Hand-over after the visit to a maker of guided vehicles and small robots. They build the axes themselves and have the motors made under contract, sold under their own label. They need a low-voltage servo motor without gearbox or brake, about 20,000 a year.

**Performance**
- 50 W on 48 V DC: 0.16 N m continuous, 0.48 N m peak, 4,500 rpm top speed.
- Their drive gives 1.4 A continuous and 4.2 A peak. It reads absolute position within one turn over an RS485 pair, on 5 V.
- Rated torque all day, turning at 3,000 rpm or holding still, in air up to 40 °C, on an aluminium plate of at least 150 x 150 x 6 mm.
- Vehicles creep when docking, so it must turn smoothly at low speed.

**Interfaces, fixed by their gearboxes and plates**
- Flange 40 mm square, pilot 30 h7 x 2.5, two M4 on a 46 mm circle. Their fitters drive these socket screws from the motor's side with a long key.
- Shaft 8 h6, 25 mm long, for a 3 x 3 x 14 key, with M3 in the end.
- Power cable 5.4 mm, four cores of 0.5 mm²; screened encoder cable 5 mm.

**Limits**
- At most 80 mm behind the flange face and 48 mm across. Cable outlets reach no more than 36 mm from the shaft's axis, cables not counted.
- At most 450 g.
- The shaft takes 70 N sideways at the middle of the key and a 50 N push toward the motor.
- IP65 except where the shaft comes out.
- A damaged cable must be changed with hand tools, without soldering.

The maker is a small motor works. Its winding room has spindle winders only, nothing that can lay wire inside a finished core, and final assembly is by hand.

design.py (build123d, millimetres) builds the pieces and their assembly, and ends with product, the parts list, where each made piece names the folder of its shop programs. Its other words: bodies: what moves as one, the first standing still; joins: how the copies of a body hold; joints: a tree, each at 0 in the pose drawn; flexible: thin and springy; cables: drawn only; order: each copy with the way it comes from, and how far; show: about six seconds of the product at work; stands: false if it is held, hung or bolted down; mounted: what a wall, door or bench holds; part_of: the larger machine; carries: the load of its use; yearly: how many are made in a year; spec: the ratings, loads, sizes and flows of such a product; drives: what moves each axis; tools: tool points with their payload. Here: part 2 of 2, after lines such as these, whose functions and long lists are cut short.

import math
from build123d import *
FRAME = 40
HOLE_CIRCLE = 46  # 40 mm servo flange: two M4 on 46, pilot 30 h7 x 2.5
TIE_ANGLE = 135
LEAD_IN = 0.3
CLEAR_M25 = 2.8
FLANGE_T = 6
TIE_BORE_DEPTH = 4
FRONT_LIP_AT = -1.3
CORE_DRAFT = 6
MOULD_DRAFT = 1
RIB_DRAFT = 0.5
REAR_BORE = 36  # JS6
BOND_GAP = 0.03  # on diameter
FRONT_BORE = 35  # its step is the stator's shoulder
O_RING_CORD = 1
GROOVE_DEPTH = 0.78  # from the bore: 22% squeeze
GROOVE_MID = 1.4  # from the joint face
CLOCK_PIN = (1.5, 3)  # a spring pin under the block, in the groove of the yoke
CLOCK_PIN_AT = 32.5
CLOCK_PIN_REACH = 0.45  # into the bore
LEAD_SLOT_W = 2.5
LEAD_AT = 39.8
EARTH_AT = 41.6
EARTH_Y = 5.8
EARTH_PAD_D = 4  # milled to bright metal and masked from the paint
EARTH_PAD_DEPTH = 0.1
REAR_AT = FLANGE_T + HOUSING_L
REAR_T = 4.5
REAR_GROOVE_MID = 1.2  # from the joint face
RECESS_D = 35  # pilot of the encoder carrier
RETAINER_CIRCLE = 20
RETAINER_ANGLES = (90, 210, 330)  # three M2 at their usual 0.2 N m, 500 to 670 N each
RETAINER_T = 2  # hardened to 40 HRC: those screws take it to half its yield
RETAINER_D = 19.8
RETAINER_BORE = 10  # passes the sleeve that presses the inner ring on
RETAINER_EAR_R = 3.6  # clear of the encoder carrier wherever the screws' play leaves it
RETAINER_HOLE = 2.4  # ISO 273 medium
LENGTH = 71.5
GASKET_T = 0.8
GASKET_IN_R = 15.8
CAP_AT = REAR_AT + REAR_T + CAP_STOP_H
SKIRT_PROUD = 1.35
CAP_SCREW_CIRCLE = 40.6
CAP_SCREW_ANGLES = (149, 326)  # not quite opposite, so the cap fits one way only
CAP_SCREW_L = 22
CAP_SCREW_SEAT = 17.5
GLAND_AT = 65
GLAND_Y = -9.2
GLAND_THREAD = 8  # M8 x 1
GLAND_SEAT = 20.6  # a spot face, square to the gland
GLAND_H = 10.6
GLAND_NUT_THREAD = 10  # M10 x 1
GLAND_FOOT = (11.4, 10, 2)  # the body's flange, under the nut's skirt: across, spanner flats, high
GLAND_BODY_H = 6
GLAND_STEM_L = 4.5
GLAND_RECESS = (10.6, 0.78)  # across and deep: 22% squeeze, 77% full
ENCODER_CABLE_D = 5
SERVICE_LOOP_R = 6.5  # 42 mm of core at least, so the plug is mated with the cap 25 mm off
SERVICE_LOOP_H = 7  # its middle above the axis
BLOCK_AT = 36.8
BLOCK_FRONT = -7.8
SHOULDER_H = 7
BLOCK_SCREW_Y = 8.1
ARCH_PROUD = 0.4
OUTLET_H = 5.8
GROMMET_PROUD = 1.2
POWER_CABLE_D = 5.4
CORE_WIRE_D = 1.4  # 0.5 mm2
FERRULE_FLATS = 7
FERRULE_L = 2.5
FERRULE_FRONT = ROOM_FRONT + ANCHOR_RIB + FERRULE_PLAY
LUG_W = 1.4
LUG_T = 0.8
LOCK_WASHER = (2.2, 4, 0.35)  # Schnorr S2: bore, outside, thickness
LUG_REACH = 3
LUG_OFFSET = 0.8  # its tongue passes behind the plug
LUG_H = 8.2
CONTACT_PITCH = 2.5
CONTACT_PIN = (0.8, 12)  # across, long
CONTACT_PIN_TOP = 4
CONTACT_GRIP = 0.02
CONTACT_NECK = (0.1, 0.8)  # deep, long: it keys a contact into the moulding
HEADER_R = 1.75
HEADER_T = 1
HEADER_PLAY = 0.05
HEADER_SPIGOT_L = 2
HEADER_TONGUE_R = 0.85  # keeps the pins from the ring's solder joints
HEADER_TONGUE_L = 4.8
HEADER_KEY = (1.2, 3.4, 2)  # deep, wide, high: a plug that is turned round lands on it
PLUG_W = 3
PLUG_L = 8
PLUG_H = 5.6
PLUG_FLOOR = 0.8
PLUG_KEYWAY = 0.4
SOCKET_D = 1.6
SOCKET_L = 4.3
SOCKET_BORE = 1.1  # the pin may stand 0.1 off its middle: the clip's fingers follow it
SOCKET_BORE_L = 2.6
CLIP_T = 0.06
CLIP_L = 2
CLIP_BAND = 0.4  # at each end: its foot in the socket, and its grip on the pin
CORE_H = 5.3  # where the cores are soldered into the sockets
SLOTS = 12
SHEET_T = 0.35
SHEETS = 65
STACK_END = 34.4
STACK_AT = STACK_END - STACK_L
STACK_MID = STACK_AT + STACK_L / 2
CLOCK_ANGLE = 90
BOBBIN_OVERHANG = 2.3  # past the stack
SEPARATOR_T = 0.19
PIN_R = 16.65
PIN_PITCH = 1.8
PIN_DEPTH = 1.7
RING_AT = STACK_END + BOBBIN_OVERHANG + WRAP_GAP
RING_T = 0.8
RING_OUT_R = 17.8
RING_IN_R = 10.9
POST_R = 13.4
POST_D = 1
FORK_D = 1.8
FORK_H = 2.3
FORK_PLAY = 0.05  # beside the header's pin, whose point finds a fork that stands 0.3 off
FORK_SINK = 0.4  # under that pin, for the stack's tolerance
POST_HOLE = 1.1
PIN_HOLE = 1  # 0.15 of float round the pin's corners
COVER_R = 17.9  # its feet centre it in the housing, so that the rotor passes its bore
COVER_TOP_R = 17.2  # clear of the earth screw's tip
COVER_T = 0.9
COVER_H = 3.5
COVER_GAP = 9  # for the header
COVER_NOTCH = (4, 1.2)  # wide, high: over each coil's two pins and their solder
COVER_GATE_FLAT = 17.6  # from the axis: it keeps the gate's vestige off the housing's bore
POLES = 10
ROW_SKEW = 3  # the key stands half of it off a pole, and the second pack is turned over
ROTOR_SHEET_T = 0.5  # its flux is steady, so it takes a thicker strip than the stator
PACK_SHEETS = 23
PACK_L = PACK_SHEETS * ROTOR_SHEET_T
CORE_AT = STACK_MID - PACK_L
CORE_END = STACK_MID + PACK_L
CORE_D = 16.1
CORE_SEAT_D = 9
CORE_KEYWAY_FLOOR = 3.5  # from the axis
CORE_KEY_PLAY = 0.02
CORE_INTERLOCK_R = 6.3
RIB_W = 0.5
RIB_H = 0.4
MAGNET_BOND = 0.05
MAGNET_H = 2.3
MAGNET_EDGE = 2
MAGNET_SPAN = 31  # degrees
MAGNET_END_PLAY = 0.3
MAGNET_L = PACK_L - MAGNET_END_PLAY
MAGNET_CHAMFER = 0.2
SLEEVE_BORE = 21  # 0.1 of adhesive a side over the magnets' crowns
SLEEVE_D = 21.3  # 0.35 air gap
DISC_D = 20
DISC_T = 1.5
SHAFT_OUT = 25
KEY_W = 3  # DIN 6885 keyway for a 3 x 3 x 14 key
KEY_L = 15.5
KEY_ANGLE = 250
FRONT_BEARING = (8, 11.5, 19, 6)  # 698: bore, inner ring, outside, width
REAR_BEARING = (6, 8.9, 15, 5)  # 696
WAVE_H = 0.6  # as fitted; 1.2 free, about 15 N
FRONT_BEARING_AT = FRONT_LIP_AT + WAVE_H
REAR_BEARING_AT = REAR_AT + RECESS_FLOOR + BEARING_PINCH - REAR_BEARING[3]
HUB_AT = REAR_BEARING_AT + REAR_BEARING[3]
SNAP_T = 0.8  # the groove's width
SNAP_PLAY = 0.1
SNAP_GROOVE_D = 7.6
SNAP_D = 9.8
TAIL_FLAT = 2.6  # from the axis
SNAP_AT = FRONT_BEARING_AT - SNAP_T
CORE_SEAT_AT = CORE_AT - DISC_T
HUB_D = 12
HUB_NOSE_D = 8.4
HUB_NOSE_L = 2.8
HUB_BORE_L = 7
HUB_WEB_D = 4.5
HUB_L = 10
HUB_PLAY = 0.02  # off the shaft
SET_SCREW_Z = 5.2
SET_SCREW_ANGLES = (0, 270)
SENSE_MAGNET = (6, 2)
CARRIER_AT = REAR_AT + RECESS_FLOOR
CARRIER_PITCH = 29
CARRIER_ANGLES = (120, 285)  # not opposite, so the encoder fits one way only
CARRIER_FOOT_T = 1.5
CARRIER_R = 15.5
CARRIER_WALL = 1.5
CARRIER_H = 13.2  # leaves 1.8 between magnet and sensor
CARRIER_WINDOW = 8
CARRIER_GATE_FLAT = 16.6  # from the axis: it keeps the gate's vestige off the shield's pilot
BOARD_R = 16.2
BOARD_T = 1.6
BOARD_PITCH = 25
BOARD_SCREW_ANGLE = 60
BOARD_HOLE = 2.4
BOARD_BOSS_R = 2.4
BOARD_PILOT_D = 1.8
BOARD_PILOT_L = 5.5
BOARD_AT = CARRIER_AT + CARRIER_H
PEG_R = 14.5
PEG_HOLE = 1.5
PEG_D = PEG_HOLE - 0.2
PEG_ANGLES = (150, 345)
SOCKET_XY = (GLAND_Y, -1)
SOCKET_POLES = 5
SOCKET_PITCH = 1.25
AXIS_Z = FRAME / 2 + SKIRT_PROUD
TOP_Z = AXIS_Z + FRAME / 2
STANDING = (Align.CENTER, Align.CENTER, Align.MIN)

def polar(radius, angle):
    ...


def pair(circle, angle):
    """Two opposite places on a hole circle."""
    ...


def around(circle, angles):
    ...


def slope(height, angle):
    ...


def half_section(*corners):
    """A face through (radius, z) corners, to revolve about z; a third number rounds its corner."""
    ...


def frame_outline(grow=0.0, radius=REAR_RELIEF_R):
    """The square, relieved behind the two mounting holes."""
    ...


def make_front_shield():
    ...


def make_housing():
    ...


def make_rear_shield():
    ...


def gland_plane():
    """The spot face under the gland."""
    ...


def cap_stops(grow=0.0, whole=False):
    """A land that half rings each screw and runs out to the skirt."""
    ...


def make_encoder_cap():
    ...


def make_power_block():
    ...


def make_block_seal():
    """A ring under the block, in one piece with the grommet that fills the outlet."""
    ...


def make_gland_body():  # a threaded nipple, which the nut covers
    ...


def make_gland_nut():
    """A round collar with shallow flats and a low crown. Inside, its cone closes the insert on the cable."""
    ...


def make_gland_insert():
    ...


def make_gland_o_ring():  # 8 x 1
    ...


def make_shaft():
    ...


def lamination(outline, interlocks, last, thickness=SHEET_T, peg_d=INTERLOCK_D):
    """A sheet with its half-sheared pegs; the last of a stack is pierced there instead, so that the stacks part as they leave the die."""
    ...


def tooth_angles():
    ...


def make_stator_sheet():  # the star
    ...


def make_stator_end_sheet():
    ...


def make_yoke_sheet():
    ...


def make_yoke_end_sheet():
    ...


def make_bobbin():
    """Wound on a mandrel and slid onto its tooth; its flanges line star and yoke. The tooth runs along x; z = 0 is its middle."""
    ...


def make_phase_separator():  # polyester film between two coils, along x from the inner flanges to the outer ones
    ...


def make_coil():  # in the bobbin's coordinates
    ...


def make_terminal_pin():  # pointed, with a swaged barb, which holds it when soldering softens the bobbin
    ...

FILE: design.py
def make_phase_post():  # forked
    gap = CONTACT_PIN[0] + 2 * FORK_PLAY
    with BuildPart() as post:
        revolve(half_section((0, -RING_T - 0.3), (POST_D / 2, -RING_T - 0.3), (POST_D / 2, 0), (FORK_D / 2, 0), (FORK_D / 2, FORK_H), (0, FORK_H)), Axis.Z)
        with Locations((0, 0, LEAD_AT - RING_AT - RING_T - CONTACT_PIN[0] / 2 - FORK_SINK)):
            Box(gap, FORK_D, FORK_H, align=STANDING, mode=Mode.SUBTRACT)
    return post.part


def contact_places():
    """U, V and W, across the motor."""
    return [(0, CONTACT_PITCH), (0, 0), (0, -CONTACT_PITCH)]


def post_places():
    return [(across, math.sqrt(POST_R ** 2 - across ** 2)) for _, across in contact_places()]


def neck(radius, z):
    """(radius, z) of a contact's neck, upward from z."""
    deep, long = CONTACT_NECK
    return [(radius, z), (radius - deep, z + deep), (radius - deep, z + long - deep), (radius, z + long)]


def make_header_pin():  # pointed at both ends
    r, top, foot, tip = CONTACT_PIN[0] / 2, CONTACT_PIN_TOP, CONTACT_PIN_TOP - CONTACT_PIN[1], CONTACT_PIN[0] / 3
    with BuildPart() as pin:
        revolve(half_section((0, foot), (r - tip, foot), (r, foot + tip), *neck(r, -HEADER_T), (r, top - tip), (r - tip, top), (0, top)), Axis.Z)
    return pin.part


def header_pins():
    pin = make_header_pin()
    return [Pos(*xy) * pin for xy in contact_places()]


def contact_row(radius):
    with BuildSketch() as row:
        SlotCenterToCenter(2 * CONTACT_PITCH, 2 * radius, rotation=90)
    return row.sketch


def make_power_header():
    """Moulded round its three pins. Its spigot is bonded in the housing's slot, and its tongue leads the pins down to the forks."""
    deep, wide, high = HEADER_KEY
    key_at, pins = PLUG_KEYWAY - PLUG_W / 2 - 2 * HEADER_PLAY, header_pins()
    with BuildPart() as header:
        extrude(contact_row(LEAD_SLOT_W / 2 - HEADER_PLAY), amount=-HEADER_SPIGOT_L)
        chamfer(header.edges().group_by(Axis.Z)[0], 0.2)
        extrude(contact_row(HEADER_TONGUE_R), amount=-HEADER_TONGUE_L, taper=RIB_DRAFT)
        extrude(contact_row(HEADER_R), amount=HEADER_T)
        with Locations((key_at, 0)):
            Box(deep, wide, HEADER_T + high, align=(Align.MAX, Align.CENTER, Align.MIN))
        chamfer(header.edges().group_by(Axis.Z)[-1], LEAD_IN)
        add(pins, mode=Mode.SUBTRACT)
    return header.part


def make_power_plug():
    """Moulded round its three sockets, whose solder slots stand in cells with walls between them; z = 0 is its sole."""
    mouth, sill, sockets = SOCKET_BORE / 2, CORE_H - HEADER_T - CORE_WIRE_D / 2 - 0.1, plug_sockets()
    with BuildPart() as plug:
        with BuildSketch():
            RectangleRounded(PLUG_W, PLUG_L, 1)
        extrude(amount=PLUG_H, taper=RIB_DRAFT)
        with Locations((PLUG_KEYWAY - PLUG_W / 2, 0)):
            Box(PLUG_W, HEADER_KEY[1] + 0.3, PLUG_H, align=(Align.MAX, Align.CENTER, Align.MIN), mode=Mode.SUBTRACT)
        # Above the sill the cells are open to the front, for the cores
        with Locations((-SOCKET_D / 2, 0, sill)):
            Box(PLUG_W, PLUG_L, PLUG_H, align=(Align.MAX, Align.CENTER, Align.MIN), mode=Mode.SUBTRACT)
        with Locations(*contact_places()):
            with Locations((0, 0, sill)):
                Box(PLUG_W, SOCKET_D, PLUG_H, align=(Align.MAX, Align.CENTER, Align.MIN), mode=Mode.SUBTRACT)
                Cylinder(SOCKET_D / 2, PLUG_H, align=STANDING, mode=Mode.SUBTRACT)
            Cone(mouth + LEAD_IN, mouth, LEAD_IN, align=STANDING, mode=Mode.SUBTRACT)
            Hole(mouth)
        add(sockets, mode=Mode.SUBTRACT)
    return plug.part


def make_plug_socket():  # its core is soldered in the slot
    bore, r = SOCKET_BORE / 2, SOCKET_D / 2
    with BuildPart() as socket:
        revolve(half_section((bore, 0), (r, 0), *neck(r, SOCKET_BORE_L / 2), (r, SOCKET_L), (0, SOCKET_L), (0, SOCKET_BORE_L), (bore, SOCKET_BORE_L)), Axis.Z)
        with Locations((0, 0, CORE_H - HEADER_T - PLUG_FLOOR - 0.5)):
            Box(SOCKET_D, 1, SOCKET_L, align=STANDING, mode=Mode.SUBTRACT)
    return socket.part


def make_socket_clip():  # four spring fingers, which come pressed into the socket and are drawn into the pin
    foot, grip = SOCKET_BORE / 2 - CLIP_T, (CONTACT_PIN[0] - CONTACT_GRIP) / 2
    inside = [(foot, 0), (foot, CLIP_BAND), (grip, CLIP_L - CLIP_BAND), (grip, CLIP_L)]
    with BuildPart() as clip:
        revolve(half_section(*inside, *[(r + CLIP_T, z) for r, z in inside[::-1]]), Axis.Z)
        with Locations(Location((0, 0, CLIP_BAND), 45), Location((0, 0, CLIP_BAND), -45)):
            Box(SOCKET_D, 2 * CLIP_T, CLIP_L, align=STANDING, mode=Mode.SUBTRACT)
    return clip.part


def plug_sockets():
    socket = make_plug_socket()
    return [Pos(*xy, PLUG_FLOOR) * socket for xy in contact_places()]


def make_clock_pin():  # its slit is left off
    d, length = CLOCK_PIN
    with BuildPart() as pin:
        add(ring(0.6 * d, d + 0.02, length))
        chamfer(pin.edges().filter_by(GeomType.CIRCLE).group_by(SortBy.RADIUS)[-1], 0.15)
    return pin.part


def pin_places():
    """(x, y) of each coil's two pins."""
    radius, spread = math.hypot(PIN_R, PIN_PITCH / 2), math.degrees(math.atan2(PIN_PITCH / 2, PIN_R))
    return [polar(radius, angle + side * spread) for angle in tooth_angles() for side in (-1, 1)]


def make_connection_ring():
    with BuildPart() as ring:
        with BuildSketch():
            Circle(RING_OUT_R)
            Circle(RING_IN_R, mode=Mode.SUBTRACT)
            with Locations(*pin_places()):
                Circle(PIN_HOLE / 2, mode=Mode.SUBTRACT)
            with Locations(*post_places()):
                Circle(POST_HOLE / 2, mode=Mode.SUBTRACT)
        extrude(amount=RING_T)
    return ring.part


def cover_notches():
    """Gaps in the cover's outer wall, one at each tooth."""
    wide, high = COVER_NOTCH
    foot, top = wide / 2, wide / 2 - slope(high, CORE_DRAFT)
    with BuildPart() as notches:
        for angle in tooth_angles():
            with BuildSketch(Plane(origin=(*polar(POST_R, angle), 0), x_dir=(*polar(1, angle + 90), 0), z_dir=(*polar(1, angle), 0))):
                Polygon((-foot, 0), (foot, 0), (top, high), (-top, high), align=None)
            extrude(amount=FRAME / 2 - POST_R)
    return notches.part


def make_stator_cover():  # a channel ring over the solder joints; it stands between them, and is open at the top for the header
    under = COVER_H - COVER_T
    lean, taper = slope(COVER_H, MOULD_DRAFT), (COVER_R - COVER_TOP_R) * under / COVER_H
    with BuildPart() as cover:
        revolve(half_section((RING_IN_R, 0), (RING_IN_R + COVER_T, 0), (RING_IN_R + COVER_T + lean, under), (COVER_R - COVER_T - taper, under),
                             (COVER_R - COVER_T, 0), (COVER_R, 0), (COVER_TOP_R, COVER_H), (RING_IN_R + lean, COVER_H)), Axis.Z)
        fillet([e for e in cover.edges().filter_by(GeomType.CIRCLE) if e.center().Z > 1], 0.5)
        with Locations((0, POST_R, 0)):
            Box(COVER_GAP, COVER_R, under, align=(Align.CENTER, Align.MIN, Align.MIN), mode=Mode.SUBTRACT)
        add(cover_notches(), mode=Mode.SUBTRACT)
        split(bisect_by=Plane.YZ.offset(COVER_GATE_FLAT), keep=Keep.BOTTOM)
    return cover.part


def rotor_outline():
    """Ribs space the magnets; the key lies along x."""
    with BuildSketch() as outline:
        Circle(CORE_D / 2)
        with PolarLocations(CORE_D / 2, POLES, start_angle=180 / POLES - ROW_SKEW / 2):
            RectangleRounded(2 * RIB_H, RIB_W, 0.2)
        Circle(CORE_SEAT_D / 2, mode=Mode.SUBTRACT)
        with Locations((CORE_KEYWAY_FLOOR + 0.1, 0)):
            RectangleRounded(KEY_W, KEY_W - CORE_KEY_PLAY, ROTOR_SHEET_T / 2, align=(Align.MIN, Align.CENTER))
    return outline.sketch


def rotor_interlocks():
    return around(2 * CORE_INTERLOCK_R, range(45, 360, 90))


def make_rotor_sheet():
    return lamination(rotor_outline(), rotor_interlocks(), last=False, thickness=ROTOR_SHEET_T)


def make_rotor_end_sheet():
    return lamination(rotor_outline(), rotor_interlocks(), last=True, thickness=ROTOR_SHEET_T)


def make_magnet():  # crowned, against cogging, and chamfered for the sleeve
    r, half = CORE_D / 2 + MAGNET_BOND, MAGNET_SPAN / 2
    with BuildPart() as magnet:
        with BuildSketch():
            with BuildLine():
                ThreePointArc(polar(r, half), (r, 0), polar(r, -half))
                Line(polar(r, -half), polar(r + MAGNET_EDGE, -half))
                ThreePointArc(polar(r + MAGNET_EDGE, -half), (r + MAGNET_H, 0), polar(r + MAGNET_EDGE, half))
                Line(polar(r + MAGNET_EDGE, half), polar(r, half))
            make_face()
        extrude(amount=MAGNET_L)
        chamfer(magnet.edges().filter_by(GeomType.CIRCLE).group_by(Axis.X)[-1], MAGNET_CHAMFER)
    return magnet.part


def ring(bore, outside, length):
    with BuildPart() as plain:
        with BuildSketch():
            Circle(outside / 2)
            Circle(bore / 2, mode=Mode.SUBTRACT)
        extrude(amount=length)
    return plain.part


def make_magnet_sleeve():
    return ring(SLEEVE_BORE, SLEEVE_D, 2 * PACK_L - MAGNET_END_PLAY)


def make_balance_disc():  # drilled as needed when the rotor is balanced
    return ring(CORE_SEAT_D, DISC_D, DISC_T)


def ball_track(bearing, play=0.0):
    bore, _, outside, width = bearing
    with BuildPart() as track:
        with Locations((0, 0, width / 2)):
            Torus((bore + outside) / 4, (outside - bore) / 7 + play)
    return track.part


def inner_ring(bearing):
    bore, inner, _, width = bearing
    with BuildPart() as race:
        add(ring(bore, inner, width))
        add(ball_track(bearing, 0.02), mode=Mode.SUBTRACT)
    return race.part


def outer_ring(bearing):
    """With the balls and both seals, which lie below its faces."""
    _, inner, outside, width = bearing
    lip, land, r = inner / 2 + 0.05, outside / 2 - (outside - inner) / 5, outside / 2
    with BuildPart() as outer:
        revolve(half_section((lip, 0.2), (land, 0.2), (land, 0), (r - 0.2, 0), (r, 0.2), (r, width - 0.2), (r - 0.2, width), (land, width), (land, width - 0.2), (lip, width - 0.2)), Axis.Z)
        add(ball_track(bearing))
    return outer.part


def make_front_bearing_inner():
    return inner_ring(FRONT_BEARING)


def make_front_bearing_outer():
    return outer_ring(FRONT_BEARING)


def make_rear_bearing_inner():
    return inner_ring(REAR_BEARING)


def make_rear_bearing_outer():
    return outer_ring(REAR_BEARING)


def make_wave_washer():  # three waves, whose crests are drawn into the shield's lip and the outer ring
    strip, bite = 0.2, 0.15
    rise = WAVE_H + 2 * bite - strip
    wave = lambda r: Edge.make_spline([Vector(*polar(r, a), rise * (1 + math.cos(math.radians(3 * a))) / 2 - bite) for a in range(0, 360, 10)], periodic=True)
    with BuildPart() as washer:
        add(Solid.extrude(Face.make_surface_from_curves(wave(7.6), wave(9.3)), (0, 0, strip)))
    return washer.part


def make_snap_ring():
    with BuildPart() as snap:
        with BuildSketch():
            Circle(SNAP_D / 2)
            Circle(SNAP_GROOVE_D / 2, mode=Mode.SUBTRACT)
            Rectangle(SNAP_D, 2, align=(Align.MIN, Align.CENTER), mode=Mode.SUBTRACT)
        extrude(amount=SNAP_T - SNAP_PLAY)
    return snap.part


def make_bearing_retainer():
    screws = around(RETAINER_CIRCLE, RETAINER_ANGLES)
    with BuildPart() as retainer:
        with BuildSketch():
            Circle(RETAINER_D / 2)
            with Locations(*screws):
                Circle(RETAINER_EAR_R)
            fillet([v for v in vertices() if abs(math.hypot(v.X, v.Y) - RETAINER_D / 2) < 0.01 and abs(v.Y) > 0.01], RETAINER_T * 0.6)
            Circle(RETAINER_BORE / 2, mode=Mode.SUBTRACT)
            with Locations(*screws):
                Circle(RETAINER_HOLE / 2, mode=Mode.SUBTRACT)
        extrude(amount=RETAINER_T)
    return retainer.part


def make_encoder_hub():  # its nose stops on the rear bearing's inner ring
    bore, pocket, floor, r = REAR_BEARING[0] / 2, (SENSE_MAGNET[0] + BOND_GAP) / 2, HUB_L - SENSE_MAGNET[1], HUB_D / 2
    with BuildPart() as hub:
        revolve(half_section((bore + LEAD_IN, 0), (HUB_NOSE_D / 2, 0), (HUB_NOSE_D / 2, HUB_NOSE_L), (r - LEAD_IN, HUB_NOSE_L), (r, HUB_NOSE_L + LEAD_IN), (r, HUB_L - LEAD_IN),
                             (r - LEAD_IN, HUB_L), (pocket + LEAD_IN, HUB_L), (pocket, HUB_L - LEAD_IN), (pocket, floor), (HUB_WEB_D / 2, floor),
                             (HUB_WEB_D / 2, HUB_BORE_L), (bore, HUB_BORE_L), (bore, LEAD_IN)), Axis.Z)
        for angle in SET_SCREW_ANGLES:
            with BuildSketch(Plane(origin=(0, 0, SET_SCREW_Z), z_dir=(*polar(1, angle), 0))):
                Circle(3 / 2)
            extrude(amount=HUB_D, mode=Mode.SUBTRACT)
    return hub.part


def make_sense_magnet():
    with BuildPart() as magnet:
        with BuildSketch():
            Circle(SENSE_MAGNET[0] / 2)
        extrude(amount=SENSE_MAGNET[1])
        chamfer(magnet.edges().filter_by(GeomType.CIRCLE), 0.15)
    return magnet.part


def carrier_windows():
    """Two gaps in the wall, over the ears for the screws."""
    low, high = CARRIER_WINDOW / 2, CARRIER_WINDOW / 2 + slope(CARRIER_H, 3)
    with BuildPart() as windows:
        for angle in CARRIER_ANGLES:
            with BuildSketch(Plane(origin=(0, 0, CARRIER_FOOT_T), x_dir=(*polar(1, angle + 90), 0), z_dir=(*polar(1, angle), 0))):
                Polygon((-low, 0), (low, 0), (high, CARRIER_H), (-high, CARRIER_H), align=None)
            extrude(amount=RECESS_D)
    return windows.part


def make_encoder_carrier():
    inner, foot_r, lean = CARRIER_R - CARRIER_WALL, RECESS_D / 2 - 0.06, slope(CARRIER_H, MOULD_DRAFT)
    pilot = CARRIER_H - BOARD_PILOT_L
    with BuildPart() as carrier:
        revolve(half_section((inner, 0), (foot_r - LEAD_IN, 0), (foot_r, LEAD_IN), (foot_r, CARRIER_FOOT_T), (CARRIER_R, CARRIER_FOOT_T),
                             (CARRIER_R - lean, CARRIER_H), (inner - lean, CARRIER_H)), Axis.Z)
        add(carrier_windows(), mode=Mode.SUBTRACT)
        split(bisect_by=Plane.YZ.offset(CARRIER_GATE_FLAT), keep=Keep.BOTTOM)
        with Locations(*around(CARRIER_PITCH, CARRIER_ANGLES)):
            Cylinder(foot_r - LEAD_IN - CARRIER_PITCH / 2 + 0.2, CARRIER_FOOT_T, align=STANDING)
            Hole(3.2 / 2)
        # Bosses and pegs for the board
        with Locations(*pair(BOARD_PITCH, BOARD_SCREW_ANGLE)):
            Cone(BOARD_BOSS_R - lean / 2, BOARD_BOSS_R, CARRIER_H, align=STANDING)
            Cone(1.3, 1.2, pilot, align=STANDING, mode=Mode.SUBTRACT)
            with Locations((0, 0, pilot)):
                Cone(BOARD_PILOT_D / 2 - 0.03, BOARD_PILOT_D / 2 + 0.03, CARRIER_H - pilot, align=STANDING, mode=Mode.SUBTRACT)
        with Locations(*[(*polar(PEG_R, angle), CARRIER_H) for angle in PEG_ANGLES]):
            Cylinder(PEG_D / 2, BOARD_T, align=STANDING)
        chamfer(carrier.edges().group_by(Axis.Z)[-1], LEAD_IN)
    return carrier.part


def make_encoder_board():
    with BuildPart() as board:
        with BuildSketch():
            Circle(BOARD_R)
            with Locations(*pair(BOARD_PITCH, BOARD_SCREW_ANGLE)):
                Circle(BOARD_HOLE / 2, mode=Mode.SUBTRACT)
            with Locations(*[polar(PEG_R, angle) for angle in PEG_ANGLES]):
                Circle(PEG_HOLE / 2, mode=Mode.SUBTRACT)
        extrude(amount=BOARD_T)
    return board.part


def make_encoder_socket():  # JST GH, side entry, its mouth toward y
    with BuildPart() as socket:
        Box(SOCKET_POLES * SOCKET_PITCH + 3.25, 4.05, 4.25, align=(Align.CENTER, Align.CENTER, Align.MIN))
        with Locations((0, -1, 0.5)):
            Box(SOCKET_POLES * SOCKET_PITCH + 1.35, 4, 2.7, align=(Align.CENTER, Align.MIN, Align.MIN), mode=Mode.SUBTRACT)
            Box(2.1, 4, 3.3, align=(Align.CENTER, Align.MIN, Align.MIN), mode=Mode.SUBTRACT)
    return socket.part


def make_encoder_plug():  # keyed by its latch rib
    with BuildPart() as plug:
        with Locations((0, -1, 0.5)):
            Box(SOCKET_POLES * SOCKET_PITCH + 1.35, 5.7, 2.7, align=(Align.CENTER, Align.MIN, Align.MIN))
            Box(2.1, 5.7, 3.3, align=(Align.CENTER, Align.MIN, Align.MIN))
    return plug.part


def make_cap_gasket():  # it passes inside the cap's screws and stops
    notches = cap_stops(0.25, whole=True)
    with BuildPart() as gasket:
        with BuildSketch():
            add(frame_outline(-0.15))
            add(notches, mode=Mode.SUBTRACT)
            with Locations(*around(CAP_SCREW_CIRCLE, CAP_SCREW_ANGLES)):
                Circle(CLEAR_M25 / 2 + 0.15, mode=Mode.SUBTRACT)
            Circle(GASKET_IN_R, mode=Mode.SUBTRACT)
            with Locations(*around(CARRIER_PITCH, CARRIER_ANGLES)):
                Circle(3.3, mode=Mode.SUBTRACT)
        extrude(amount=GASKET_T)
    return gasket.part


def make_earth_lug():  # a ring tongue with its barrel bent up
    with BuildPart() as lug:
        with BuildSketch():
            Circle(EARTH_PAD_D / 2 - 0.05)
            with Locations((LUG_OFFSET, 0)):
                Rectangle(LUG_W, LUG_REACH, align=(Align.CENTER, Align.MAX))
            Circle(1.1, mode=Mode.SUBTRACT)
        extrude(amount=LUG_T)
        with Locations((LUG_OFFSET, -LUG_REACH, 0)):
            Box(LUG_W, LUG_T, LUG_H, align=(Align.CENTER, Align.MIN, Align.MIN))
        with BuildSketch(Plane.YZ.offset(LUG_OFFSET)):
            with Locations((-LUG_REACH - CORE_WIRE_D / 2, LUG_H)):
                Circle(CORE_WIRE_D / 2 + 0.5)
                Circle(CORE_WIRE_D / 2 + 0.02, mode=Mode.SUBTRACT)
        extrude(amount=1.1, both=True)
    return lug.part


def make_earth_washer():  # its teeth are left off
    return ring(*LOCK_WASHER)


def make_cable_ferrule():  # crimped to a hexagon on the jacket; the block's ribs take its pull, push and twist
    with BuildPart() as ferrule:
        with BuildSketch():
            RegularPolygon(FERRULE_FLATS / 2, 6, major_radius=False, rotation=90)
            Circle(POWER_CABLE_D / 2, mode=Mode.SUBTRACT)
        extrude(amount=FERRULE_L)
    return ferrule.part


def make_front_o_ring():  # 33 x 1
    with BuildPart() as o_ring:
        Torus(FRONT_BORE / 2 - GROOVE_DEPTH / 2, O_RING_CORD / 2)
    return o_ring.part


def make_rear_o_ring():  # 34 x 1
    with BuildPart() as o_ring:
        Torus(REAR_BORE / 2 - GROOVE_DEPTH / 2, O_RING_CORD / 2)
    return o_ring.part


def cap_screw(d, length, head_d, key):
    """ISO 4762."""
    with BuildPart() as screw:
        revolve(half_section((0, -length), (0.38 * d, -length), (d / 2, 0.12 * d - length), (d / 2, 0), (head_d / 2, 0), (head_d / 2, 0.9 * d), (head_d / 2 - 0.08 * d, d), (0, d)), Axis.Z)
        with BuildSketch(Plane.XY.offset(d)):
            RegularPolygon(key / 2, 6, major_radius=False)
        extrude(amount=-0.55 * d, mode=Mode.SUBTRACT)
    return screw.part


def make_tie_screw():
    return cap_screw(3, 45, 5.5, 2.5)


def make_block_screw():
    return cap_screw(2.5, 10, 4.5, 2)


def make_cap_screw():
    return cap_screw(2.5, CAP_SCREW_L, 4.5, 2)


def make_retainer_screw():
    return cap_screw(2, 6, 3.8, 1.5)


def make_carrier_screw():
    return cap_screw(3, 5, 5.5, 2.5)


def pan_screw(d, length, head_d, head_h, tip_d, point):
    """Pan head with a cross recess."""
    with BuildPart() as screw:
        revolve(half_section((0, -length), (tip_d / 2, -length), (d / 2, point - length), (d / 2, 0), (head_d / 2, 0), (head_d / 2, head_h), (0, head_h)), Axis.Z)
        fillet(screw.edges().filter_by(GeomType.CIRCLE).group_by(Axis.Z)[-1], head_h / 2)
        with BuildSketch(Plane.XY.offset(head_h)):
            Rectangle(d, d / 4)
            Rectangle(d / 4, d)
        extrude(amount=-0.55 * head_h, mode=Mode.SUBTRACT)
    return screw.part


def make_earth_screw():
    return pan_screw(2, 4, 4, 1.6, 1.5, 0.24)


def make_board_screw():
    return pan_screw(2.2, 6.5, 4.2, 1.8, 0.4, 1.76)


def make_set_screw():  # ISO 4026 M3 x 3
    with BuildPart() as screw:
        revolve(half_section((0, -3), (1.15, -3), (1.5, -2.65), (1.5, 0), (0, 0)), Axis.Z)
        with BuildSketch():
            RegularPolygon(0.75, 6, major_radius=False)
        extrude(amount=-1.2, mode=Mode.SUBTRACT)
    return screw.part


def on_axis(at, angle=0.0, xy=(0, 0)):
    """The place of a piece whose z runs along the motor: at behind the flange face, xy off the axis, turned by angle."""
    return Plane(origin=(at, 0, AXIS_Z), x_dir=(0, 1, 0), z_dir=(1, 0, 0)).location * Pos(*xy) * Rot(0, 0, angle)


def point(at, x=0.0, y=0.0):
    """The same place as a point of the product."""
    return [at, x, AXIS_Z + y]


def magnet_angle(row, pole):
    return KEY_ANGLE + (row - 0.5) * ROW_SKEW + pole * 360 / POLES


if __name__ == "__main__":
    stator_sheet, yoke_sheet, rotor_sheet, rotor_end_sheet = make_stator_sheet(), make_yoke_sheet(), make_rotor_sheet(), make_rotor_end_sheet()
    bobbin, coil, separator, terminal_pin = make_bobbin(), make_coil(), make_phase_separator(), make_terminal_pin()
    phase_post, header_pin, plug_socket, socket_clip = make_phase_post(), make_header_pin(), make_plug_socket(), make_socket_clip()
    magnet, balance_disc, set_screw = make_magnet(), make_balance_disc(), make_set_screw()
    tie_screw, block_screw, long_screw = make_tie_screw(), make_block_screw(), make_cap_screw()
    retainer_screw, carrier_screw, board_screw = make_retainer_screw(), make_carrier_screw(), make_board_screw()
    packs = [on_axis(CORE_AT, KEY_ANGLE), on_axis(CORE_END, KEY_ANGLE) * Rot(180, 0, 0)]
    in_slot = Rot(90, 0, 0) * Pos(0, 0, -SEPARATOR_T / 2)
    header, earth = Pos(LEAD_AT, 0, TOP_Z), Pos(EARTH_AT, EARTH_Y, TOP_Z - EARTH_PAD_DEPTH)
    pin_at = STACK_END + BOBBIN_OVERHANG - PIN_DEPTH
    set_screw_tips = (TAIL_FLAT, (REAR_BEARING[0] - HUB_PLAY) / 2)
    gland = on_axis(CAP_AT) * gland_plane().location
    socket = on_axis(BOARD_AT + BOARD_T, 0, SOCKET_XY)
    assembly = Compound(children=[
        on_axis(0) * make_front_shield(),  # Front shield-1
        on_axis(FLANGE_T) * make_housing(),  # Housing-1
        on_axis(REAR_AT) * make_rear_shield(),  # Rear shield-1
        on_axis(FLANGE_T + GROOVE_MID) * make_front_o_ring(),  # Front O-ring-1
        on_axis(REAR_AT - REAR_GROOVE_MID) * make_rear_o_ring(),  # Rear O-ring-1
        *[on_axis(TIE_BORE_DEPTH, 0, xy) * Rot(180, 0, 0) * tie_screw for xy in pair(HOLE_CIRCLE, TIE_ANGLE)],  # Tie screw
        Pos(*point(CLOCK_PIN_AT, 0, REAR_BORE / 2 - CLOCK_PIN_REACH)) * make_clock_pin(),  # Clock pin-1

        *[on_axis(STACK_AT + k * SHEET_T) * stator_sheet for k in range(SHEETS - 1)],  # Stator sheet
        on_axis(STACK_END - SHEET_T) * make_stator_end_sheet(),  # Stator end sheet-1
        *[on_axis(STACK_AT + k * SHEET_T, CLOCK_ANGLE) * yoke_sheet for k in range(SHEETS - 1)],  # Yoke sheet
        on_axis(STACK_END - SHEET_T, CLOCK_ANGLE) * make_yoke_end_sheet(),  # Yoke end sheet-1
        *[on_axis(STACK_MID, angle) * bobbin for angle in tooth_angles()],  # Bobbin
        *[on_axis(STACK_MID, angle) * coil for angle in tooth_angles()],  # Coil
        *[on_axis(STACK_MID, angle + 180 / SLOTS) * in_slot * separator for angle in tooth_angles()],  # Phase separator
        *[on_axis(pin_at, tooth_angles()[k // 2], xy) * terminal_pin for k, xy in enumerate(pin_places())],  # Terminal pin
        on_axis(RING_AT) * make_connection_ring(),  # Connection ring-1
        *[on_axis(RING_AT + RING_T, 0, xy) * phase_post for xy in post_places()],  # Phase post
        header * make_power_header(),  # Power header-1
        *[header * Pos(*xy) * header_pin for xy in contact_places()],  # Header pin
        on_axis(RING_AT + RING_T) * make_stator_cover(),  # Stator cover-1
        on_axis(0, KEY_ANGLE) * make_shaft(),  # Shaft-1
        *[pack * Pos(0, 0, k * ROTOR_SHEET_T) * rotor_sheet for pack in packs for k in range(PACK_SHEETS - 1)],  # Rotor sheet
        *[pack * Pos(0, 0, PACK_L - ROTOR_SHEET_T) * rotor_end_sheet for pack in packs],  # Rotor end sheet
        *[on_axis(at + MAGNET_END_PLAY / 2, magnet_angle(row, k)) * magnet for row, at in enumerate((CORE_AT, STACK_MID)) for k in range(POLES)],  # Magnet
        on_axis(CORE_AT + MAGNET_END_PLAY / 2) * make_magnet_sleeve(),  # Magnet sleeve-1
        *[on_axis(at) * balance_disc for at in (CORE_SEAT_AT, CORE_END)],  # Balance disc
        on_axis(FRONT_BEARING_AT) * make_front_bearing_inner(),  # Front bearing inner-1
        on_axis(FRONT_BEARING_AT) * make_front_bearing_outer(),  # Front bearing outer-1
        on_axis(FRONT_LIP_AT) * make_wave_washer(),  # Wave washer-1
        on_axis(SNAP_AT + SNAP_PLAY, KEY_ANGLE) * make_snap_ring(),  # Snap ring-1
        on_axis(REAR_BEARING_AT) * make_rear_bearing_inner(),  # Rear bearing inner-1
        on_axis(REAR_BEARING_AT) * make_rear_bearing_outer(),  # Rear bearing outer-1
        on_axis(HUB_AT) * make_bearing_retainer(),  # Bearing retainer-1
        *[on_axis(HUB_AT + RETAINER_T, 0, xy) * retainer_screw for xy in around(RETAINER_CIRCLE, RETAINER_ANGLES)],  # Retainer screw
        on_axis(HUB_AT, KEY_ANGLE) * make_encoder_hub(),  # Encoder hub-1
        on_axis(HUB_AT + HUB_L - SENSE_MAGNET[1]) * make_sense_magnet(),  # Sense magnet-1
        *[on_axis(HUB_AT + SET_SCREW_Z, KEY_ANGLE + angle) * Pos(tip + 3, 0, 0) * Rot(0, 90, 0) * set_screw for angle, tip in zip(SET_SCREW_ANGLES, set_screw_tips)],  # Set screw
        on_axis(CARRIER_AT) * make_encoder_carrier(),  # Encoder carrier-1
        *[on_axis(CARRIER_AT + CARRIER_FOOT_T, 0, xy) * carrier_screw for xy in around(CARRIER_PITCH, CARRIER_ANGLES)],  # Carrier screw
        on_axis(BOARD_AT) * make_encoder_board(),  # Encoder board-1
        *[on_axis(BOARD_AT + BOARD_T, 0, xy) * board_screw for xy in pair(BOARD_PITCH, BOARD_SCREW_ANGLE)],  # Board screw
        socket * make_encoder_socket(),  # Encoder socket-1
        socket * make_encoder_plug(),  # Encoder plug-1
        on_axis(REAR_AT + REAR_T) * make_cap_gasket(),  # Cap gasket-1
        on_axis(CAP_AT) * make_encoder_cap(),  # Encoder cap-1
        *[on_axis(CAP_AT + CAP_SCREW_SEAT, 0, xy) * long_screw for xy in around(CAP_SCREW_CIRCLE, CAP_SCREW_ANGLES)],  # Cap screw
        gland * Pos(0, 0, GLAND_RECESS[1] / 2) * make_gland_o_ring(),  # Gland O-ring-1
        gland * make_gland_body(),  # Gland body-1
        gland * make_gland_insert(),  # Gland insert-1
        gland * make_gland_nut(),  # Gland nut-1
        header * Pos(0, 0, HEADER_T) * make_power_plug(),  # Power plug-1
        *[header * Pos(*xy, HEADER_T + PLUG_FLOOR) * plug_socket for xy in contact_places()],  # Plug socket
        *[header * Pos(*xy, HEADER_T + PLUG_FLOOR) * socket_clip for xy in contact_places()],  # Socket clip
        earth * make_earth_lug(),  # Earth lug-1
        earth * Pos(0, 0, LUG_T) * make_earth_washer(),  # Earth washer-1
        earth * Pos(0, 0, LUG_T + LOCK_WASHER[2]) * make_earth_screw(),  # Earth screw-1
        Pos(BLOCK_AT, 0, TOP_Z) * make_block_seal(),  # Block seal-1
        Pos(BLOCK_AT, 0, TOP_Z) * make_power_block(),  # Power block-1
        on_axis(BLOCK_AT + FERRULE_FRONT, 0, (0, FRAME / 2 + OUTLET_H)) * make_cable_ferrule(),  # Cable ferrule-1
        *[Pos(BLOCK_AT, y, TOP_Z + SHOULDER_H) * block_screw for y in (-BLOCK_SCREW_Y, BLOCK_SCREW_Y)],  # Block screw
    ])

FRONT, REAR, UP, DOWN = [-1, 0, 0], [1, 0, 0], [0, 0, 1], [0, 0, -1]


def copies(name, count):
    return [f"{name}-{k}" for k in range(1, count + 1)]


def outward(angle):
    return [0, *polar(1, angle)]


def put(names, way, travel):
    return {"put": [names] if isinstance(names, str) else names, "from": way, "travel": travel}


def stack(core, k, sheets):
    """The sheets of the kth stack, its end sheet last."""
    return [f"{core} sheet-{(k - 1) * (sheets - 1) + n}" for n in range(1, sheets)] + [f"{core} end sheet-{k}"]


def stacked(sheets, way):
    """The die stacks them as it blanks them."""
    return [{"put": sheets[:1]}, *[put(sheet, way, 3) for sheet in sheets[1:]]]


def spool(k):
    """A bobbin is pinned and wound."""
    return {"group": f"spool {k}", "steps": [{"put": [f"Bobbin-{k}"]}, put([f"Terminal pin-{2 * k - 1}", f"Terminal pin-{2 * k}"], REAR, 6),
                                             {"put": [f"Coil-{k}"], "in_place": "wound"}]}


def cable(d, finish, *stations):
    return {"d": d, "finish": finish, "through": [["stator", at, way] for at, way in stations]}


def power_cables():
    height, strip = FRAME / 2 + OUTLET_H, BLOCK_AT + FERRULE_FRONT + FERRULE_L
    cores = zip(("red plastic", "white plastic", "blue plastic"), ((1.3, 0), (0, -0.8), (-1.3, 0)), contact_places())
    barrel = point(EARTH_AT + LUG_OFFSET, EARTH_Y - LUG_REACH - CORE_WIRE_D / 2, FRAME / 2 - EARTH_PAD_DEPTH + LUG_H)
    return [cable(POWER_CABLE_D, "black rubber", (point(BLOCK_AT + BLOCK_FRONT - ARCH_PROUD - GROMMET_PROUD, 0, height), REAR), (point(strip, 0, height), REAR)),
            *[cable(CORE_WIRE_D, colour, (point(strip, x, height + y), REAR), (point(LEAD_AT, across, FRAME / 2 + CORE_H), REAR)) for colour, (x, y), (_, across) in cores],
            cable(CORE_WIRE_D, "green plastic", (point(strip, 0, height + 1.2), REAR), (barrel, REAR))]


def encoder_core(colour, k):
    """From the jacket's end once round the service loop, which winds down toward the board, and into the kth pole from the plug's middle."""
    strip, plug_at, spread = GLAND_SEAT - 5, BOARD_AT + BOARD_T + 1.9, 0.85 * k
    loop = [(point(at, GLAND_Y + SERVICE_LOOP_R + x, SERVICE_LOOP_H + y), outward(angle + 90))
            for angle, at in zip(range(180, 540, 90), (GLAND_AT + 2, GLAND_AT + 2.5, GLAND_AT + 1.2, GLAND_AT - 0.8)) for x, y in [polar(SERVICE_LOOP_R - spread, angle)]]
    return cable(0.8, colour, (point(GLAND_AT, GLAND_Y + spread, strip), DOWN), *loop, (point(plug_at, GLAND_Y + spread, SERVICE_LOOP_H), DOWN),
                 (point(plug_at, SOCKET_XY[0] + SOCKET_PITCH * k, SOCKET_XY[1] + 4.7), DOWN))


def encoder_cables():
    """The jacket, then the screen's drain wire, 5 V, 0 V, A and B."""
    return [cable(ENCODER_CABLE_D, "black rubber", (point(GLAND_AT, GLAND_Y, GLAND_SEAT + GLAND_H), DOWN), (point(GLAND_AT, GLAND_Y, GLAND_SEAT - 5), DOWN)),
            *[encoder_core(f"{colour} plastic", k) for k, colour in enumerate(("grey", "red", "black", "blue", "yellow"), -2)]]


STAR, YOKE = stack("Stator", 1, SHEETS), stack("Yoke", 1, SHEETS)
PACKS = [stack("Rotor", k, PACK_SHEETS) for k in (1, 2)]
RECEPTACLE = "slotted solder receptacle 1.6 x 4.3 with four-finger spring clip, for 0.8 mm pins, gold-plated, 5 A"
GLAND = "cable gland M8x1, low form, IP68, for 5 mm cable"
product = {
    "name": "40 mm low-voltage servo motor, 50 W, 48 V",
    "yearly": 20000,
    "pieces": {
        "Front shield": {"folder": "front_shield", "material": "aluminium A380", "finish": "aluminium", "inside": "black paint"},
        "Housing": {"folder": "housing", "material": "aluminium 6063-T6", "finish": "black paint"},
        "Rear shield": {"folder": "rear_shield", "material": "aluminium A380", "finish": "black paint"},
        "Shaft": {"folder": "shaft", "material": "steel C45", "finish": "steel"},
        # The sheets' strip is bought coated with insulating bonding varnish
        "Stator sheet": {"folder": "stator_sheet", "material": "electrical steel M270-35A", "finish": "steel"},
        "Stator end sheet": {"folder": "stator_end_sheet", "material": "electrical steel M270-35A", "finish": "steel"},
        "Yoke sheet": {"folder": "yoke_sheet", "material": "electrical steel M270-35A", "finish": "steel"},
        "Yoke end sheet": {"folder": "yoke_end_sheet", "material": "electrical steel M270-35A", "finish": "steel"},
        "Rotor sheet": {"folder": "rotor_sheet", "material": "electrical steel M400-50A", "finish": "steel"},
        "Rotor end sheet": {"folder": "rotor_end_sheet", "material": "electrical steel M400-50A", "finish": "steel"},
        "Bobbin": {"folder": "bobbin", "material": "PPS-GF40", "finish": "black plastic"},
        "Coil": {"folder": "coil", "material": "copper", "finish": "copper"},  # its enamel is left off, and its stripped ends lie against the pins that they are wrapped round
        "Phase separator": {"folder": "phase_separator", "material": "PET", "finish": "white plastic"},
        "Connection ring": {"folder": "connection_ring", "material": "FR4", "finish": "green plastic"},
        "Stator cover": {"folder": "stator_cover", "material": "PA6-GF30 V0", "finish": "white plastic"},
        "Balance disc": {"folder": "balance_disc", "material": "brass C260", "finish": "brass"},
        "Bearing retainer": {"folder": "bearing_retainer", "material": "steel C45", "finish": "blackened steel"},
        "Encoder hub": {"folder": "encoder_hub", "material": "brass C360", "finish": "brass"},
        "Encoder carrier": {"folder": "encoder_carrier", "material": "PBT-GF30", "finish": "dark grey plastic"},
        "Encoder board": {"folder": "encoder_board", "material": "FR4", "finish": "green plastic"},
        "Encoder cap": {"folder": "encoder_cap", "material": "aluminium A380", "finish": "black paint"},
        "Cap gasket": {"folder": "cap_gasket", "material": "rubber NBR", "finish": "black rubber"},
        "Power block": {"folder": "power_block", "material": "PA6-GF30 V0", "finish": "black plastic"},
        "Block seal": {"folder": "block_seal", "material": "rubber NBR", "finish": "black rubber"},
        "Power header": {"folder": "power_header", "material": "PA6 V0", "finish": "white plastic"},
        "Power plug": {"folder": "power_plug", "material": "PBT-GF30 V0", "finish": "white plastic"},
        "Magnet": {"bought": "NdFeB N50SH arc magnet 11.2 x 5.4 x 2.3, nickel plated", "material": "NdFeB", "finish": "nickel", "grams": 0.92},
        "Magnet sleeve": {"bought": "glass-fibre epoxy tube 21.3 x 21 x 22.7", "material": "glass fibre", "finish": "#c9b77a plastic", "grams": 0.4},
        "Sense magnet": {"bought": "MAGNET 6x2"},  # magnetised across its diameter
        "Terminal pin": {"bought": "barbed square terminal pin 0.5 x 3.7, tinned brass", "material": "brass", "finish": "tin", "grams": 0.01},
        "Phase post": {"bought": "forked solder terminal post 1.8 x 3.4, tinned brass, 5 A", "material": "brass", "finish": "tin", "grams": 0.03},
        "Header pin": {"bought": "necked contact pin 0.8 x 12, gold-plated brass, 5 A", "material": "brass", "finish": "gold", "grams": 0.05},
        "Plug socket": {"bought": RECEPTACLE, "material": "brass", "finish": "gold", "grams": 0.04},
        "Socket clip": {"bought": RECEPTACLE, "material": "phosphor bronze", "finish": "gold", "grams": 0.003, "flexible": True},
        "Cable ferrule": {"bought": "strain-relief crimp ring for 5.4 mm cable, hexagon crimp 7", "material": "brass", "finish": "brass", "grams": 0.4},
        "Clock pin": {"bought": "spring pin 1.5 x 3", "material": "spring steel", "finish": "blackened steel", "grams": 0.03},
        # A bearing's balls and seals are drawn as part of its outer ring
        "Front bearing inner": {"bought": "BEARING 698"},
        "Front bearing outer": {"bought": "BEARING 698"},
        "Rear bearing inner": {"bought": "BEARING 696"},
        "Rear bearing outer": {"bought": "BEARING 696"},
        "Wave washer": {"bought": "wave washer for 19 mm bearings, 18.6 x 15.2 x 0.2", "material": "spring steel", "finish": "blackened steel", "grams": 0.15, "flexible": True},
        "Snap ring": {"bought": "snap ring (circlip) for 8 mm shaft, 9.8 x 0.7", "material": "spring steel", "finish": "steel", "grams": 0.2, "flexible": True},
        "Front O-ring": {"bought": "ORING 33x1"},
        "Rear O-ring": {"bought": "ORING 34x1"},
        "Gland O-ring": {"bought": "ORING 8x1"},
        "Encoder socket": {"bought": "JST GH socket SM05B-GHS-TB, 5 poles, 1 A", "material": "PA6", "finish": "white plastic", "grams": 0.2},
        "Encoder plug": {"bought": "JST GH plug GHR-05V-S, 5 poles, 1 A", "material": "PBT", "finish": "white plastic", "grams": 0.1},
        "Gland body": {"bought": GLAND, "material": "PA6", "finish": "black plastic", "grams": 0.4,
                       "threads": [{"male": True, "d": GLAND_THREAD, "pitch": 1, "from": [0, 0, 0], "to": [0, 0, -GLAND_STEM_L]},
                                   {"male": True, "d": GLAND_NUT_THREAD, "pitch": 1, "from": [0, 0, GLAND_FOOT[2]], "to": [0, 0, GLAND_BODY_H]}]},
        "Gland insert": {"bought": GLAND, "material": "rubber NBR", "finish": "black rubber", "grams": 0.2},
        "Gland nut": {"bought": GLAND, "material": "PA6", "finish": "black plastic", "grams": 0.6,
                      "threads": [{"male": False, "d": GLAND_NUT_THREAD, "pitch": 1, "from": [0, 0, GLAND_FOOT[2] + 0.4], "to": [0, 0, GLAND_BODY_H + 0.6]}]},
        "Earth lug": {"bought": "flag ring terminal M2 for 0.5 mm2, tinned copper", "material": "copper", "finish": "tin", "grams": 0.2},
        "Earth washer": {"bought": "serrated lock washer Schnorr S2", "material": "spring steel", "finish": "zinc steel", "grams": 0.03},
        "Tie screw": {"bought": "ISO4762 M3x45"},
        "Block screw": {"bought": "ISO4762 M2.5x10"},
        "Cap screw": {"bought": f"ISO4762 M2.5x{CAP_SCREW_L}"},
        "Retainer screw": {"bought": "ISO4762 M2x6"},
        "Carrier screw": {"bought": "ISO4762 M3x5"},
        "Board screw": {"bought": "TAPPING 2.2x6.5"},
        "Earth screw": {"bought": "ISO7045 M2x4"},
        "Set screw": {"bought": "ISO4026 M3x3"},
    },
    "bodies": {
        "stator": ["Front shield-1", "Housing-1", "Rear shield-1"],
        "rotor": ["Shaft-1", *PACKS[0], *PACKS[1], *copies("Magnet", 2 * POLES), "Magnet sleeve-1", *copies("Balance disc", 2), "Front bearing inner-1",
                  "Rear bearing inner-1", "Snap ring-1", "Encoder hub-1", "Sense magnet-1", *copies("Set screw", 2)],
    },
    "joins": [
        # The stacks are interlocked in the die and baked together by their bonding varnish
        *[[a, b, "glue"] for sheets in (STAR, YOKE, *PACKS) for a, b in zip(sheets, sheets[1:])],
        *[[star, yoke, "press"] for star, yoke in zip(STAR, YOKE)],
        *[[sheet, "Housing-1", "press"] for sheet in YOKE[math.ceil(SNAP_T / SHEET_T):]],  # shrunk on; the first sheets lie over the shoulder's relief
        [YOKE[0], "Housing-1", "glue"],
        ["Clock pin-1", "Housing-1", "press"],
        *[[magnet, PACKS[k // POLES][PACK_SHEETS // 2], "glue"] for k, magnet in enumerate(copies("Magnet", 2 * POLES))],
        *[[bobbin, STAR[-1], "glue"] for bobbin in copies("Bobbin", SLOTS)],
        *[[f"Phase separator-{k}", f"Bobbin-{k}", "glue"] for k in range(1, SLOTS + 1)],  # by the dip varnish, which fixes the turns too
        *[[f"Coil-{k}", f"Bobbin-{k}", "linked"] for k in range(1, SLOTS + 1)],  # wire wound on its spool
        *[[pin, f"Coil-{k // 2 + 1}", "solder"] for k, pin in enumerate(copies("Terminal pin", 2 * SLOTS))],
        *[[pin, f"Bobbin-{k // 2 + 1}", "press"] for k, pin in enumerate(copies("Terminal pin", 2 * SLOTS))],
        *[[pin, "Connection ring-1", "solder"] for pin in copies("Terminal pin", 2 * SLOTS) + copies("Phase post", 3)],
        *[join for k in (1, 2, 3) for join in ([f"Header pin-{k}", f"Phase post-{k}", "solder"], [f"Header pin-{k}", "Power header-1", "overmould"],
                                               [f"Plug socket-{k}", "Power plug-1", "overmould"], [f"Socket clip-{k}", f"Header pin-{k}", "press"])],
        ["Stator cover-1", "Connection ring-1", "glue"],
        *[[sheet, "Shaft-1", "press"] for sheet in PACKS[0] + PACKS[1] + copies("Balance disc", 2)],
        *[["Magnet sleeve-1", magnet, "glue"] for magnet in copies("Magnet", 2 * POLES)],
        ["Front bearing inner-1", "Shaft-1", "press"],
        ["Rear bearing inner-1", "Shaft-1", "press"],
        ["Power header-1", "Housing-1", "glue"],
        ["Sense magnet-1", "Encoder hub-1", "glue"],
        ["Encoder socket-1", "Encoder board-1", "solder"],
        ["Encoder plug-1", "Encoder socket-1", "press"],  # it is pushed in and latches, and a finger frees it
        # Thread locker, which a key undoes; on the block's screws and the tie screws it also seals the through holes
        *[[screw, part, "glue"] for name, count, part in (("Set screw", 2, "Encoder hub-1"), ("Retainer screw", 3, "Rear shield-1"), ("Carrier screw", 2, "Rear shield-1"),
                                                          ("Tie screw", 2, "Rear shield-1"), ("Cap screw", 2, "Rear shield-1"), ("Block screw", 2, "Housing-1"))
          for screw in copies(name, count)],
    ],
    "joints": [{"name": "shaft", "type": "hinge", "on": "stator", "moves": "rotor", "at": point(0), "axis": REAR}],
    "drives": [{"joint": "shaft", "by": ["Stator sheet-1", "Magnet-1"], "rated": 0.16, "peak": 0.48, "speed": 4500 * 6, "brake": False}],
    "tools": [{"on": "Shaft-1", "at": point(-SHAFT_OUT + KEY_L / 2), "payload_kg": 7}],
    # Power: the outside drive, on 48 V DC, feeds U, V and W with 1.4 A (4.2 A peak) through 4 x 0.5 mm2 to the keyed 5 A plug under the block; the header's pins
    #   go down to the connection ring, which joins four coils a phase in star. The fourth core earths the housing at the lug, on its bare pad.
    # Encoder: 5 V, 100 mA from the drive and an RS485 pair, through screened 4 x 28 AWG to the plug; the screen is earthed at the drive, and its drain wire takes the fifth pole.
    #   The board clamps surges on supply and pair, biases the idle line, and makes 3.3 V for sensor, controller and line driver.
    # There is no brake, fan, fuse or stop button: the drive limits the current and takes the torque off. Both cables end at their outlets
    "cables": [*power_cables(), *encoder_cables()],
    "order": [
        *[spool(k) for k in range(1, SLOTS + 1)],
        {"group": "star", "steps": stacked(STAR, REAR)},
        {"group": "yoke", "steps": stacked(YOKE, REAR)},
        {"group": "ring", "steps": [{"put": ["Connection ring-1"]}, put(copies("Phase post", 3), REAR, 6)]},
        {"group": "wound stator", "steps": [  # the star stands on a mandrel, which keeps its bore round as the yoke is pressed on; then all is dipped in varnish and baked
            {"put": ["@star"]}, *[put(f"@spool {k}", outward(angle), 8) for k, angle in enumerate(tooth_angles(), 1)], put("@yoke", FRONT, 28),
            put(copies("Phase separator", SLOTS), FRONT, 32), put("@ring", REAR, 10)]},
        {"group": "header", "steps": [{"put": copies("Header pin", 3)}, put("Power header-1", UP, 14)]},
        {"group": "housed stator", "steps": [  # the hot housing takes the wetted stator on its mandrel in one stroke; the forks are soldered through the open rear end
            {"put": ["Housing-1"]}, put("Clock pin-1", UP, 6), put("@wound stator", REAR, 42), put("@header", UP, 12), put("Stator cover-1", REAR, 10)]},
        {"group": "pack 1", "steps": stacked(PACKS[0], REAR)},
        {"group": "pack 2", "steps": stacked(PACKS[1], FRONT)},
        {"group": "rear shield", "steps": [
            {"put": ["Rear shield-1"]}, put("Rear O-ring-1", FRONT, 8), put(["Rear bearing inner-1", "Rear bearing outer-1"], REAR, 12),
            put("Bearing retainer-1", REAR, 8), put(copies("Retainer screw", 3), REAR, 15)]},
        {"group": "rotor", "steps": [
            {"put": ["Shaft-1"]}, *[put(part, REAR, 48) for part in ("Balance disc-1", "@pack 1", "@pack 2")],
            *[put(magnet, outward(magnet_angle(*divmod(k, POLES))), 8) for k, magnet in enumerate(copies("Magnet", 2 * POLES))],
            put("Magnet sleeve-1", REAR, 48), put("Balance disc-2", REAR, 25), put(["Front bearing inner-1", "Front bearing outer-1"], FRONT, 35), put("Snap ring-1", FRONT, 28),
            put("@rear shield", REAR, 20)]},  # pressed on by its bearing's inner ring, with the shaft's tip on the press bed
        {"group": "hub", "steps": [{"put": ["Encoder hub-1"]}, put("Sense magnet-1", REAR, 6)]},
        {"group": "board", "steps": [{"put": ["Encoder board-1"]}, put("Encoder socket-1", REAR, 6)]},
        {"group": "gland", "steps": [{"put": ["Gland body-1"]}, put("Gland O-ring-1", DOWN, 8), put("Gland insert-1", UP, 12), put("Gland nut-1", UP, 12)]},
        {"group": "cap", "steps": [{"put": ["Encoder cap-1"]}, put("@gland", UP, 10)]},  # the cable goes through it before its contacts are clicked into the plug
        {"group": "plug", "steps": [{"put": copies("Plug socket", 3) + copies("Socket clip", 3)}, put("Power plug-1", DOWN, 8)]},
        {"group": "earth screw", "steps": [{"put": ["Earth screw-1"]}, put("Earth washer-1", DOWN, 5)]},
        {"put": ["Front shield-1"]},
        put("Wave washer-1", REAR, 15), put("Front O-ring-1", REAR, 8), put("@housed stator", REAR, 15),
        put("@rotor", REAR, 75), put(copies("Tie screw", 2), FRONT, 55),  # lowered on a guide at both shaft ends, with both bearings on
        # The finished power cable, with its seal, ferrule, lug and plug, is connected in the open; the block then closes over it
        put(["@plug", "Cable ferrule-1", "Block seal-1"], UP, 12), put("Earth lug-1", UP, 3), put("@earth screw", UP, 14),
        put("Power block-1", UP, 15), put(copies("Block screw", 2), UP, 18),
        put("@hub", REAR, 12), *[put(f"Set screw-{k}", outward(KEY_ANGLE + angle), 25) for k, angle in enumerate(SET_SCREW_ANGLES, 1)],
        put("Encoder carrier-1", REAR, 15), put(copies("Carrier screw", 2), REAR, 22), put("Cap gasket-1", REAR, 18),
        put("@board", REAR, 10), put(copies("Board screw", 2), REAR, 14), put("Encoder plug-1", UP, 20),
        put("@cap", REAR, 25), put(copies("Cap screw", 2), REAR, 30),
    ],
    "show": [{"move": {"shaft": 90}, "seconds": 0.8}, {"move": {"shaft": -90}, "seconds": 1}, {"move": {"shaft": 180}, "seconds": 1.2},
             {"move": {"shaft": 1440}, "seconds": 3}],
    "carries": [{"on": ["Shaft-1"], "newtons": 70}],
    "stands": False,
    "mounted": ["Front shield-1"],
    "part_of": "robot axis",
    "spec": {
        "size": [LENGTH + SHAFT_OUT, FRAME + 2 * SKIRT_PROUD, None],
        "grams": 390,
        "volts": 48,
        "watts": 50,
        "ip": 65,  # but for the shaft's exit
        "mates": [["Front shield-1", f"PCD {HOLE_CIRCLE}"], ["Shaft-1", "M3"]],
        "loads": [{"on": "Shaft-1", "newtons": 70, "way": DOWN, "at": point(-SHAFT_OUT + KEY_L / 2)}, {"on": "Shaft-1", "newtons": 50, "way": REAR, "at": point(-SHAFT_OUT)},
                  {"joint": "shaft", "newton_metres": 0.48}],
    },
}
